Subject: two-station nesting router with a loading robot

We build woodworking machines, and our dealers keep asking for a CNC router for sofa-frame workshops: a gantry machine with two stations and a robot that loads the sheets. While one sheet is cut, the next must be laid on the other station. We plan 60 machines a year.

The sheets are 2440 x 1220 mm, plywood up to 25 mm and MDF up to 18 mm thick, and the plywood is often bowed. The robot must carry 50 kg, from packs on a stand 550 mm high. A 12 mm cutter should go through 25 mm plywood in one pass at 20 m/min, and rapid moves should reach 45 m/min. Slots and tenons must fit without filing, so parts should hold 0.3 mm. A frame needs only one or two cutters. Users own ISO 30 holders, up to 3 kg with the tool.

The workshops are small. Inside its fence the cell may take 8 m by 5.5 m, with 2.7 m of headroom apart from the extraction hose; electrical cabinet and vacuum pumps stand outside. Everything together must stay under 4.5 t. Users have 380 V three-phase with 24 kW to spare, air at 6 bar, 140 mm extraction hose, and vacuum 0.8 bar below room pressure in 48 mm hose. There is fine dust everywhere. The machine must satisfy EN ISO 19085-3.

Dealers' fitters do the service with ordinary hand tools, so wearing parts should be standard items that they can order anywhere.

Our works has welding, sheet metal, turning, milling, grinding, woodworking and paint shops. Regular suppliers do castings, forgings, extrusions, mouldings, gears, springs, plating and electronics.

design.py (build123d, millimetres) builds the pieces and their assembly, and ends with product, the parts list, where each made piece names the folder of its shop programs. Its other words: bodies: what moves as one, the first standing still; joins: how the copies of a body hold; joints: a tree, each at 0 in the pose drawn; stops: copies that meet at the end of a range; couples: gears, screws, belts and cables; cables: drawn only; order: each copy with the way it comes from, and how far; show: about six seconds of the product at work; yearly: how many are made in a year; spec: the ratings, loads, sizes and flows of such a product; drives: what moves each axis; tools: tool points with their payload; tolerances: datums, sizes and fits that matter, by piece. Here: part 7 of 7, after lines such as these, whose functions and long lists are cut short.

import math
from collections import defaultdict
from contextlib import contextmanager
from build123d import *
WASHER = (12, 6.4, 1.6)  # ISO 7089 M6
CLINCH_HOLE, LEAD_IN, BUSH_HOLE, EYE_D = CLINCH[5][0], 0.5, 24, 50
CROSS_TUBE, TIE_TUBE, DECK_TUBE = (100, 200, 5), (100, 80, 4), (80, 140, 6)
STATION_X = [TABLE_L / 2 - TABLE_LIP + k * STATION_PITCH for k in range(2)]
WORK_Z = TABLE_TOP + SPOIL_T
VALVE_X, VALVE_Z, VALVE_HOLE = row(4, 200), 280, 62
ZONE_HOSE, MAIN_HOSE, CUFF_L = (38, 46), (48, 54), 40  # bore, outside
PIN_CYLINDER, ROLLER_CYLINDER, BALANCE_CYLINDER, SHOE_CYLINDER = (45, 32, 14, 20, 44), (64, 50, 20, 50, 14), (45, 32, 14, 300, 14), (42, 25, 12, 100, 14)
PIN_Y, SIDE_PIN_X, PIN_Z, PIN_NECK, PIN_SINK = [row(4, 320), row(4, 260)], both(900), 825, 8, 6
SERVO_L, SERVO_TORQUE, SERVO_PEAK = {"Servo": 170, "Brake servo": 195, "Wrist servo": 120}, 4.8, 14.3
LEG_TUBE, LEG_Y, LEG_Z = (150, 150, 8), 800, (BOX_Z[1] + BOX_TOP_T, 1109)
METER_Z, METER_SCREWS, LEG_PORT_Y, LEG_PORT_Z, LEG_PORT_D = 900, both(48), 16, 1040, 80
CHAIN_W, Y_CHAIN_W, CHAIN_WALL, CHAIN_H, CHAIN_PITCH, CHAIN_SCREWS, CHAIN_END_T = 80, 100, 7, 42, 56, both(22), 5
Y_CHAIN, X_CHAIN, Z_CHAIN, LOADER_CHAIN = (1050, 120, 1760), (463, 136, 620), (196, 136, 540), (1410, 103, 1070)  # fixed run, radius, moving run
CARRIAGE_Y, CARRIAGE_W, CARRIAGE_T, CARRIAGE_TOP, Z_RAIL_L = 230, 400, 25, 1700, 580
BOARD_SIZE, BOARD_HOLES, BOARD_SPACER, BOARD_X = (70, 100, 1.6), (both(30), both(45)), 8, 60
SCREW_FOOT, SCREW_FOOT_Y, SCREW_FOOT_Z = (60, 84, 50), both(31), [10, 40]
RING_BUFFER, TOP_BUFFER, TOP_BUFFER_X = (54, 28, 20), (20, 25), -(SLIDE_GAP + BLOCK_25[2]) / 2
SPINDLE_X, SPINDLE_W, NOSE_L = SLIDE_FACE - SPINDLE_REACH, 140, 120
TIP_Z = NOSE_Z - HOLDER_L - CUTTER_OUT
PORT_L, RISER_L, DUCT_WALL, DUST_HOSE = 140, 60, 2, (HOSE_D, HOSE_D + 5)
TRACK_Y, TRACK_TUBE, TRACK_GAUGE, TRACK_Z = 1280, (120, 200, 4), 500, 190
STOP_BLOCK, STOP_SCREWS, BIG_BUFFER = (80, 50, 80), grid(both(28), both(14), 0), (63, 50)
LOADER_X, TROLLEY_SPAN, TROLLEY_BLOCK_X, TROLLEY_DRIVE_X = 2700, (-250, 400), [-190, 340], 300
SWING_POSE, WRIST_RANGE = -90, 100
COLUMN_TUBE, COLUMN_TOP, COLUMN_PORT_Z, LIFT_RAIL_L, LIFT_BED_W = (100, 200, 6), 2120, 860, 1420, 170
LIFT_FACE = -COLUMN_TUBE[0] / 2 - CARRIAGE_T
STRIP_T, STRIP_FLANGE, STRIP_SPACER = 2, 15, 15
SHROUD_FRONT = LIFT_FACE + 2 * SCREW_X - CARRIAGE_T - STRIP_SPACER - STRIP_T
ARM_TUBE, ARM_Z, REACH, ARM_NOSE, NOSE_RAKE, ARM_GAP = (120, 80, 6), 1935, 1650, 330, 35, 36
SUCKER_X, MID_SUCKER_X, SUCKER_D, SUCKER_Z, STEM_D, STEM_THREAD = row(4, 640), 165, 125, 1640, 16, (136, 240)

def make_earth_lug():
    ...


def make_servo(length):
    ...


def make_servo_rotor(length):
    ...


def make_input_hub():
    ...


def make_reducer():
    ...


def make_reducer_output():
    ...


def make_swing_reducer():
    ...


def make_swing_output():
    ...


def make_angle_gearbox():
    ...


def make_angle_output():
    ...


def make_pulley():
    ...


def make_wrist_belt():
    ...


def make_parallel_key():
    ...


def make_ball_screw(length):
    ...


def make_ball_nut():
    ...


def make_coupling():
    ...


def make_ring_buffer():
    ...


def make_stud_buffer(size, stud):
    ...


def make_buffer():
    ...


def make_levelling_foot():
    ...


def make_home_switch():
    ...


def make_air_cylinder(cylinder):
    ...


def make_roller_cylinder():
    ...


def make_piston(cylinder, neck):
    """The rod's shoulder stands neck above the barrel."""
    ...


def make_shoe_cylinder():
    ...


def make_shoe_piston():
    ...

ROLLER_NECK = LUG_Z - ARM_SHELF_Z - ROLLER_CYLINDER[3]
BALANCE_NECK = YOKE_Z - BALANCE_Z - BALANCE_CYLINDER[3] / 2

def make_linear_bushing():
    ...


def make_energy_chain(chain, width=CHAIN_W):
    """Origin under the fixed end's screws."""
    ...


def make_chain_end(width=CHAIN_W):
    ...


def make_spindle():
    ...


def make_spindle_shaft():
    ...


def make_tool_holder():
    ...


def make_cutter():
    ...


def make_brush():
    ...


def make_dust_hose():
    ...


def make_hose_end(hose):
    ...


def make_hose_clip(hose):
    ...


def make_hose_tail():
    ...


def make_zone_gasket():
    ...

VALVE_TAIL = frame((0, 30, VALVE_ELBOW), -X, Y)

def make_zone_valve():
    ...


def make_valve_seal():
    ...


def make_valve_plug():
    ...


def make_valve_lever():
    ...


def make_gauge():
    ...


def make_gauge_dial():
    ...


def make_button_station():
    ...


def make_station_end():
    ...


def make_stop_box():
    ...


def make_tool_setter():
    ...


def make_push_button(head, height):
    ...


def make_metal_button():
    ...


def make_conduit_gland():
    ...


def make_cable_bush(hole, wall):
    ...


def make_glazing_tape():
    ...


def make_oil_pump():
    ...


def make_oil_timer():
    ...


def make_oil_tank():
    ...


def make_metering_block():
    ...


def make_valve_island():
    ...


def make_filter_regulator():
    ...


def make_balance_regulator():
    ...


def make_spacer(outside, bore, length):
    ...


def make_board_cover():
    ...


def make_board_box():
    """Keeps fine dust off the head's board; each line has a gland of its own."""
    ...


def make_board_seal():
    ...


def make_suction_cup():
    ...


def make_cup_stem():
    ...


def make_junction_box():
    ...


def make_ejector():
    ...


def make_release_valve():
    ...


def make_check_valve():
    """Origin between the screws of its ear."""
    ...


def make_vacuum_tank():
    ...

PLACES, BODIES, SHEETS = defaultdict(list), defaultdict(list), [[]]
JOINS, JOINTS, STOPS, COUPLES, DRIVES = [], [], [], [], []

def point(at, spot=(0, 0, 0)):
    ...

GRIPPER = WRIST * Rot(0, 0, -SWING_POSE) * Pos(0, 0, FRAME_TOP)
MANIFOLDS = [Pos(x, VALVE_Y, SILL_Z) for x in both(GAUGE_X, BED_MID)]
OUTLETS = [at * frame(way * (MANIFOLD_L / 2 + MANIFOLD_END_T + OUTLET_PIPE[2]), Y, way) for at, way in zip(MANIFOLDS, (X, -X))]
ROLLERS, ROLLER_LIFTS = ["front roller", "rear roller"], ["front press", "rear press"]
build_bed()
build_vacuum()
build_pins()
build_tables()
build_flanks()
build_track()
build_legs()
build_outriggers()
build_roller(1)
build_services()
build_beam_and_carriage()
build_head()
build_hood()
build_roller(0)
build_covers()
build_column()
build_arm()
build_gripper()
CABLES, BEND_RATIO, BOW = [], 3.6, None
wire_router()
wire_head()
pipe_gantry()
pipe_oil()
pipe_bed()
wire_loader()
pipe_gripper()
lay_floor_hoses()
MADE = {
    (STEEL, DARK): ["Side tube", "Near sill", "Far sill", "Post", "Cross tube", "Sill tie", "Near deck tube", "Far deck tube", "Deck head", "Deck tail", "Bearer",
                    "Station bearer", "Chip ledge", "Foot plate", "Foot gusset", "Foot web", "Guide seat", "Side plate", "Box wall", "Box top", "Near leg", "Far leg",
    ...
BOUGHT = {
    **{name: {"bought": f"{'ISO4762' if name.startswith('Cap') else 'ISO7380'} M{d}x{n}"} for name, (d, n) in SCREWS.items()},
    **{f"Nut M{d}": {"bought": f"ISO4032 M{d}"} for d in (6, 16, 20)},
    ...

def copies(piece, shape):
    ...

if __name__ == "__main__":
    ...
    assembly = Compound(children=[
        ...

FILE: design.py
        *copies("Wrist servo", make_servo(SERVO_L["Wrist servo"])),  # Wrist servo
        *copies("Wrist servo rotor", make_servo_rotor(SERVO_L["Wrist servo"])),  # Wrist servo rotor
        *copies("Reducer", make_reducer()),  # Reducer
        *copies("Reducer output", make_reducer_output()),  # Reducer output
        *copies("Reducer input", make_input_hub()),  # Reducer input
        *copies("Swing reducer", make_swing_reducer()),  # Swing reducer
        *copies("Swing output", make_swing_output()),  # Swing output
        *copies("Swing input", make_input_hub()),  # Swing input
        *copies("Angle gearbox", make_angle_gearbox()),  # Angle gearbox
        *copies("Angle output", make_angle_output()),  # Angle output
        *copies("Angle input", make_input_hub()),  # Angle input
        *copies("Pulley", make_pulley()),  # Pulley
        *copies("Wrist belt", make_wrist_belt()),  # Wrist belt
        *copies("Parallel key", make_parallel_key()),  # Parallel key
        *copies("Z ball screw", make_ball_screw(Z_RAIL_L)),  # Z ball screw
        *copies("Z ball nut", make_ball_nut()),  # Z ball nut
        *copies("Lift ball screw", make_ball_screw(LIFT_RAIL_L)),  # Lift ball screw
        *copies("Lift ball nut", make_ball_nut()),  # Lift ball nut
        *copies("Coupling", make_coupling()),  # Coupling
        *copies("Buffer", make_buffer()),  # Buffer
        *copies("Top buffer", make_stud_buffer(TOP_BUFFER, 6)),  # Top buffer
        *copies("Big buffer", make_stud_buffer(BIG_BUFFER, 10)),  # Big buffer
        *copies("Ring buffer", make_ring_buffer()),  # Ring buffer
        *copies("Levelling foot", make_levelling_foot()),  # Levelling foot
        *copies("Home switch", make_home_switch()),  # Home switch
        *copies("Short cylinder", make_air_cylinder(PIN_CYLINDER)),  # Short cylinder
        *copies("Short piston", make_piston(PIN_CYLINDER, PIN_NECK)),  # Short piston
        *copies("Roller cylinder", make_roller_cylinder()),  # Roller cylinder
        *copies("Roller piston", make_piston(ROLLER_CYLINDER, ROLLER_NECK)),  # Roller piston
        *copies("Balance cylinder", make_air_cylinder(BALANCE_CYLINDER)),  # Balance cylinder
        *copies("Balance piston", make_piston(BALANCE_CYLINDER, BALANCE_NECK)),  # Balance piston
        *copies("Shoe cylinder", make_shoe_cylinder()),  # Shoe cylinder
        *copies("Shoe piston", make_shoe_piston()),  # Shoe piston
        *copies("Linear bushing", make_linear_bushing()),  # Linear bushing
        *copies("X chain", make_energy_chain(X_CHAIN)),  # X chain
        *copies("Y chain", make_energy_chain(Y_CHAIN, Y_CHAIN_W)),  # Y chain
        *copies("Z chain", make_energy_chain(Z_CHAIN)),  # Z chain
        *copies("Loader chain", make_energy_chain(LOADER_CHAIN)),  # Loader chain
        *copies("Chain end", make_chain_end()),  # Chain end
        *copies("Y chain end", make_chain_end(Y_CHAIN_W)),  # Y chain end
        *copies("Spindle", make_spindle()),  # Spindle
        *copies("Spindle shaft", make_spindle_shaft()),  # Spindle shaft
        *copies("Tool holder", make_tool_holder()),  # Tool holder
        *copies("Cutter", make_cutter()),  # Cutter
        *copies("Brush", make_brush()),  # Brush
        *copies("Dust hose", make_dust_hose()),  # Dust hose
        *copies("Hose clip", make_hose_clip(DUST_HOSE)),  # Hose clip
        *copies("Dust hose end", make_hose_end(DUST_HOSE)),  # Dust hose end
        *copies("Zone hose end", make_hose_end(ZONE_HOSE)),  # Zone hose end
        *copies("Zone hose clip", make_hose_clip(ZONE_HOSE)),  # Zone hose clip
        *copies("Main hose end", make_hose_end(MAIN_HOSE)),  # Main hose end
        *copies("Main hose clip", make_hose_clip(MAIN_HOSE)),  # Main hose clip
        *copies("Hose tail", make_hose_tail()),  # Hose tail
        *copies("Zone gasket", make_zone_gasket()),  # Zone gasket
        *copies("Zone valve", make_zone_valve()),  # Zone valve
        *copies("Valve seal", make_valve_seal()),  # Valve seal
        *copies("Valve plug", make_valve_plug()),  # Valve plug
        *copies("Valve lever", make_valve_lever()),  # Valve lever
        *copies("Gauge", make_gauge()),  # Gauge
        *copies("Gauge dial", make_gauge_dial()),  # Gauge dial
        *copies("Button station", make_button_station()),  # Button station
        *copies("Station end", make_station_end()),  # Station end
        *copies("Green button", make_push_button(30, 14)),  # Green button
        *copies("Yellow button", make_push_button(30, 14)),  # Yellow button
        *copies("Stop button", make_push_button(40, 28)),  # Stop button
        *copies("Stop box", make_stop_box()),  # Stop box
        *copies("Stop box button", make_push_button(40, 28)),  # Stop box button
        *copies("Tool setter", make_tool_setter()),  # Tool setter
        *copies("Release button", make_metal_button()),  # Release button
        *copies("Metal button", make_metal_button()),  # Metal button
        *copies("Cable bush", make_cable_bush(BUSH_HOLE, DECK_TUBE[2])),  # Cable bush
        *copies("Eye bush", make_cable_bush(EYE_D, COLUMN_TUBE[2])),  # Eye bush
        *copies("Leg bush", make_cable_bush(LEG_PORT_D, LEG_TUBE[2])),  # Leg bush
        *copies("Earth lug", make_earth_lug()),  # Earth lug
        *copies("Board cover", make_board_cover()),  # Board cover
        *copies("Board box", make_board_box()),  # Board box
        *copies("Board seal", make_board_seal()),  # Board seal
        *copies("Glazing tape", make_glazing_tape()),  # Glazing tape
        *copies("Conduit gland", make_conduit_gland()),  # Conduit gland
        *copies("Oil pump", make_oil_pump()),  # Oil pump
        *copies("Oil timer", make_oil_timer()),  # Oil timer
        *copies("Oil tank", make_oil_tank()),  # Oil tank
        *copies("Metering block", make_metering_block()),  # Metering block
        *copies("Valve island", make_valve_island()),  # Valve island
        *copies("Filter regulator", make_filter_regulator()),  # Filter regulator
        *copies("Balance regulator", make_balance_regulator()),  # Balance regulator

        *copies("Board spacer", make_spacer(6, 3.2, BOARD_SPACER)),  # Board spacer
        *copies("Long spacer", make_spacer(*WASHER[:2], LIFT_FACE - SCREW_FOOT[0] - SHROUD_FRONT - STRIP_T)),  # Long spacer
        *copies("Short spacer", make_spacer(*WASHER[:2], STRIP_SPACER)),  # Short spacer
        *copies("Cup stem", make_cup_stem()),  # Cup stem
        *copies("Suction cup", make_suction_cup()),  # Suction cup
        *copies("Junction box", make_junction_box()),  # Junction box
        *copies("Ejector", make_ejector()),  # Ejector
        *copies("Release valve", make_release_valve()),  # Release valve
        *copies("Check valve", make_check_valve()),  # Check valve
        *copies("Vacuum tank", make_vacuum_tank()),  # Vacuum tank
    ])

PRESSES = {lift: -ROLLER_CYLINDER[3] for lift in ROLLER_LIFTS}
FIRST_PINS = [f"pin {k}" for k in (1, 2, 3, 4, 9, 10)]
SHEET_T, PACK_TOP = 18, 800
OVER_TABLE = math.asin(TRACK_Y / REACH)
LOADING_X, LOADING_SWING = STATION_X[0] + REACH * math.cos(OVER_TABLE), math.degrees(OVER_TABLE) - SWING_POSE
product = {
    "name": "Two-station CNC nesting router with gantry and loading robot",
    "yearly": 60,
    "pieces": {**{name: {"folder": name.lower().replace(" ", "_"), "material": material, "finish": finish}
                  for (material, finish), names in MADE.items() for name in names}, **BOUGHT},
    "bodies": dict(BODIES),
    "joins": JOINS,
    # Each range is the axis's own. The controller also keeps the loader out of the gantry's station, and the cutter no deeper than the spoilboard's skin
    # It lifts each press roller before the sheet's end and lowers it only over the sheet, and it sinks a station's pins before the gantry comes.
    # It lets the loader travel only with its arm across the track, which spares the swing's main bearing.
    "joints": JOINTS,
    "stops": STOPS,
    "couples": COUPLES,
    "drives": DRIVES,
    "tools": [{"on": "Cutter-1", "at": [SPINDLE_X, CARRIAGE_Y, TIP_Z], "payload_kg": 3},
              {"on": "Frame plate-1", "at": list(GRIPPER.position), "payload_kg": 50}],
    # Electrics. The cabinet stands apart; its cables end in the two conduit glands.
    # Rails: 3 x 380 V, 50 A, from the isolator through contactors K1 and K2;
    #   24 V DC, 10 A, from the cabinet's supply, fused 1.1 A on each IO board.
    # Air: 6 bar, filtered at the cabinet. The router's passes a dump valve there, and the pins' a regulator set to 2 bar; the gripper's is taken off before both.
    #   The regulator on the near leg sets the rollers' pressure, the one on the head the slide's balance.
    # Earth: a core in each power line, and green-yellow lines of 6 mm2 to bed, track, beam, oil pump, carriage, trolley and column.
    # Servos Y near, Y far, X, Z, travel, swing, loader lift, wrist: one drive and breaker each, 380 V, 5.4 A, 14 A peak (wrist: set to 1.2 A), by the lines "... power" (4 x 1.5 mm2, screened).
    # Encoders: to their drive's feedback input, 5 V, 0.2 A, by the lines "... encoder".
    # Brakes of Z and loader lift: 24 V, 0.8 A, from the brake output of their drive, by a pair in the power line.
    # Spindle: inverter 15 kW with braking resistor, 380 V, overload set to the motor's 25 A, by the line "spindle" (4 x 6 mm2, 90 C, in a lane of its own in each chain).
    #   Its encoder, clamp sensor and fan (24 V, 0.3 A): the inverter's terminals, by "spindle signal".
    # Head IO board, by "head control": valve plugs 1 to 4 (0.1 A each) switch the head's island (shoe down, shoe up, drawbar with taper blow-off, seal air);
    #   sensor plugs 2 to 4 read the tool release button (obeyed at standstill only), the X switch (home at the far dog, limit at both) and the Z home switch (at the upper guide block).
    # Y switches, two a side: both sides home on the buffer holders at the head, which squares the gantry, and have their limit at the tail; controller inputs, by "near switch" and "far switch".
    # Gantry island (roller presses) and oil pump, 24 V, 1.1 A: controller outputs, by "gantry control".
    # Bed island (locating pins, 0.2 A) and the six panel buttons: controller outputs and inputs, by "bed control". Tool setter: the controller's probe input, by "setter".
    # Loader IO board, by "gripper control": valve plugs 1 and 2 shut the ejectors off, 3 and 4 open the release valves (0.13 A each); sensor plugs 1 and 2 read the vacuum switches.
    #   Without power the ejectors run on; without air each circuit's non-return valve and tank keep the sheet.
    # Stop buttons (two on the near side, one on the beam, two on the track): two channels each, by a line of their own, to the safety relay, which also reads the gate and light curtain of the cell's fence.
    #   Stop category 1: the router's drives brake at peak torque, the loader's on a ramp of 0.4 s that spares the swing's main bearing, and the dump valve vents the router.
    #   After 0.5 s the relay takes the torque off the servos, whose drives short their windings, and both brakes fall in; K1 and K2 open after 6 s, when the spindle stands.
    "cables": CABLES,
    "order": SHEETS[0],  # screws go in with medium thread lock
    # Dowel holes are reamed through both pieces once gantry and outriggers are squared up.
    "tolerances": {"together": [["Near leg", "Outrigger web"], ["Far leg", "Outrigger web"], ["Leg cap", "Beam pad"]]},
    "show": [
        {"move": {"Y": 1500, "X": -600, "Z": 100, "loader travel": LOADING_X - LOADER_X, "loader lift": PACK_TOP - SUCKER_Z, **dict.fromkeys(FIRST_PINS, PIN_CYLINDER[3])}, "seconds": 2.6},
        {"move": {"Z": WORK_Z - TIP_Z, "spindle": 1440, "loader lift": -400, "zone 5": 90, **PRESSES}, "seconds": 1.4},
        {"move": {"Y": 2200, "spindle": 3600, "loader swing": LOADING_SWING, "loader wrist": -LOADING_SWING}, "seconds": 2.4},
        {"move": {"X": 160, "spindle": 5040, "loader lift": WORK_Z + SHEET_T - SUCKER_Z}, "seconds": 1.4},
        {"move": {"Y": 2900, "Z": 100, "spindle": 6480, "shoe lift": SHOE_CYLINDER[3], "loader lift": -100, **dict.fromkeys([*PRESSES, *FIRST_PINS], 0)}, "seconds": 2},
    ],
    "spec": {"grams": 3750000, "size": [6200, None, None], "volts": 380, "watts": 24000,
             "flows": [{"of": "air", "bar": 0.8, "in": list(point(MANIFOLDS[1] * Pos(VALVE_X[0], 0) * VALVE_TAIL, (0, 0, CUFF_L - 5))), "out": list(point(OUTLETS[1], (0, 0, -5))),
                        "open": {"zone 5": 90}, "shut": {"zone 5": 0}, "bore": 28}]},
}
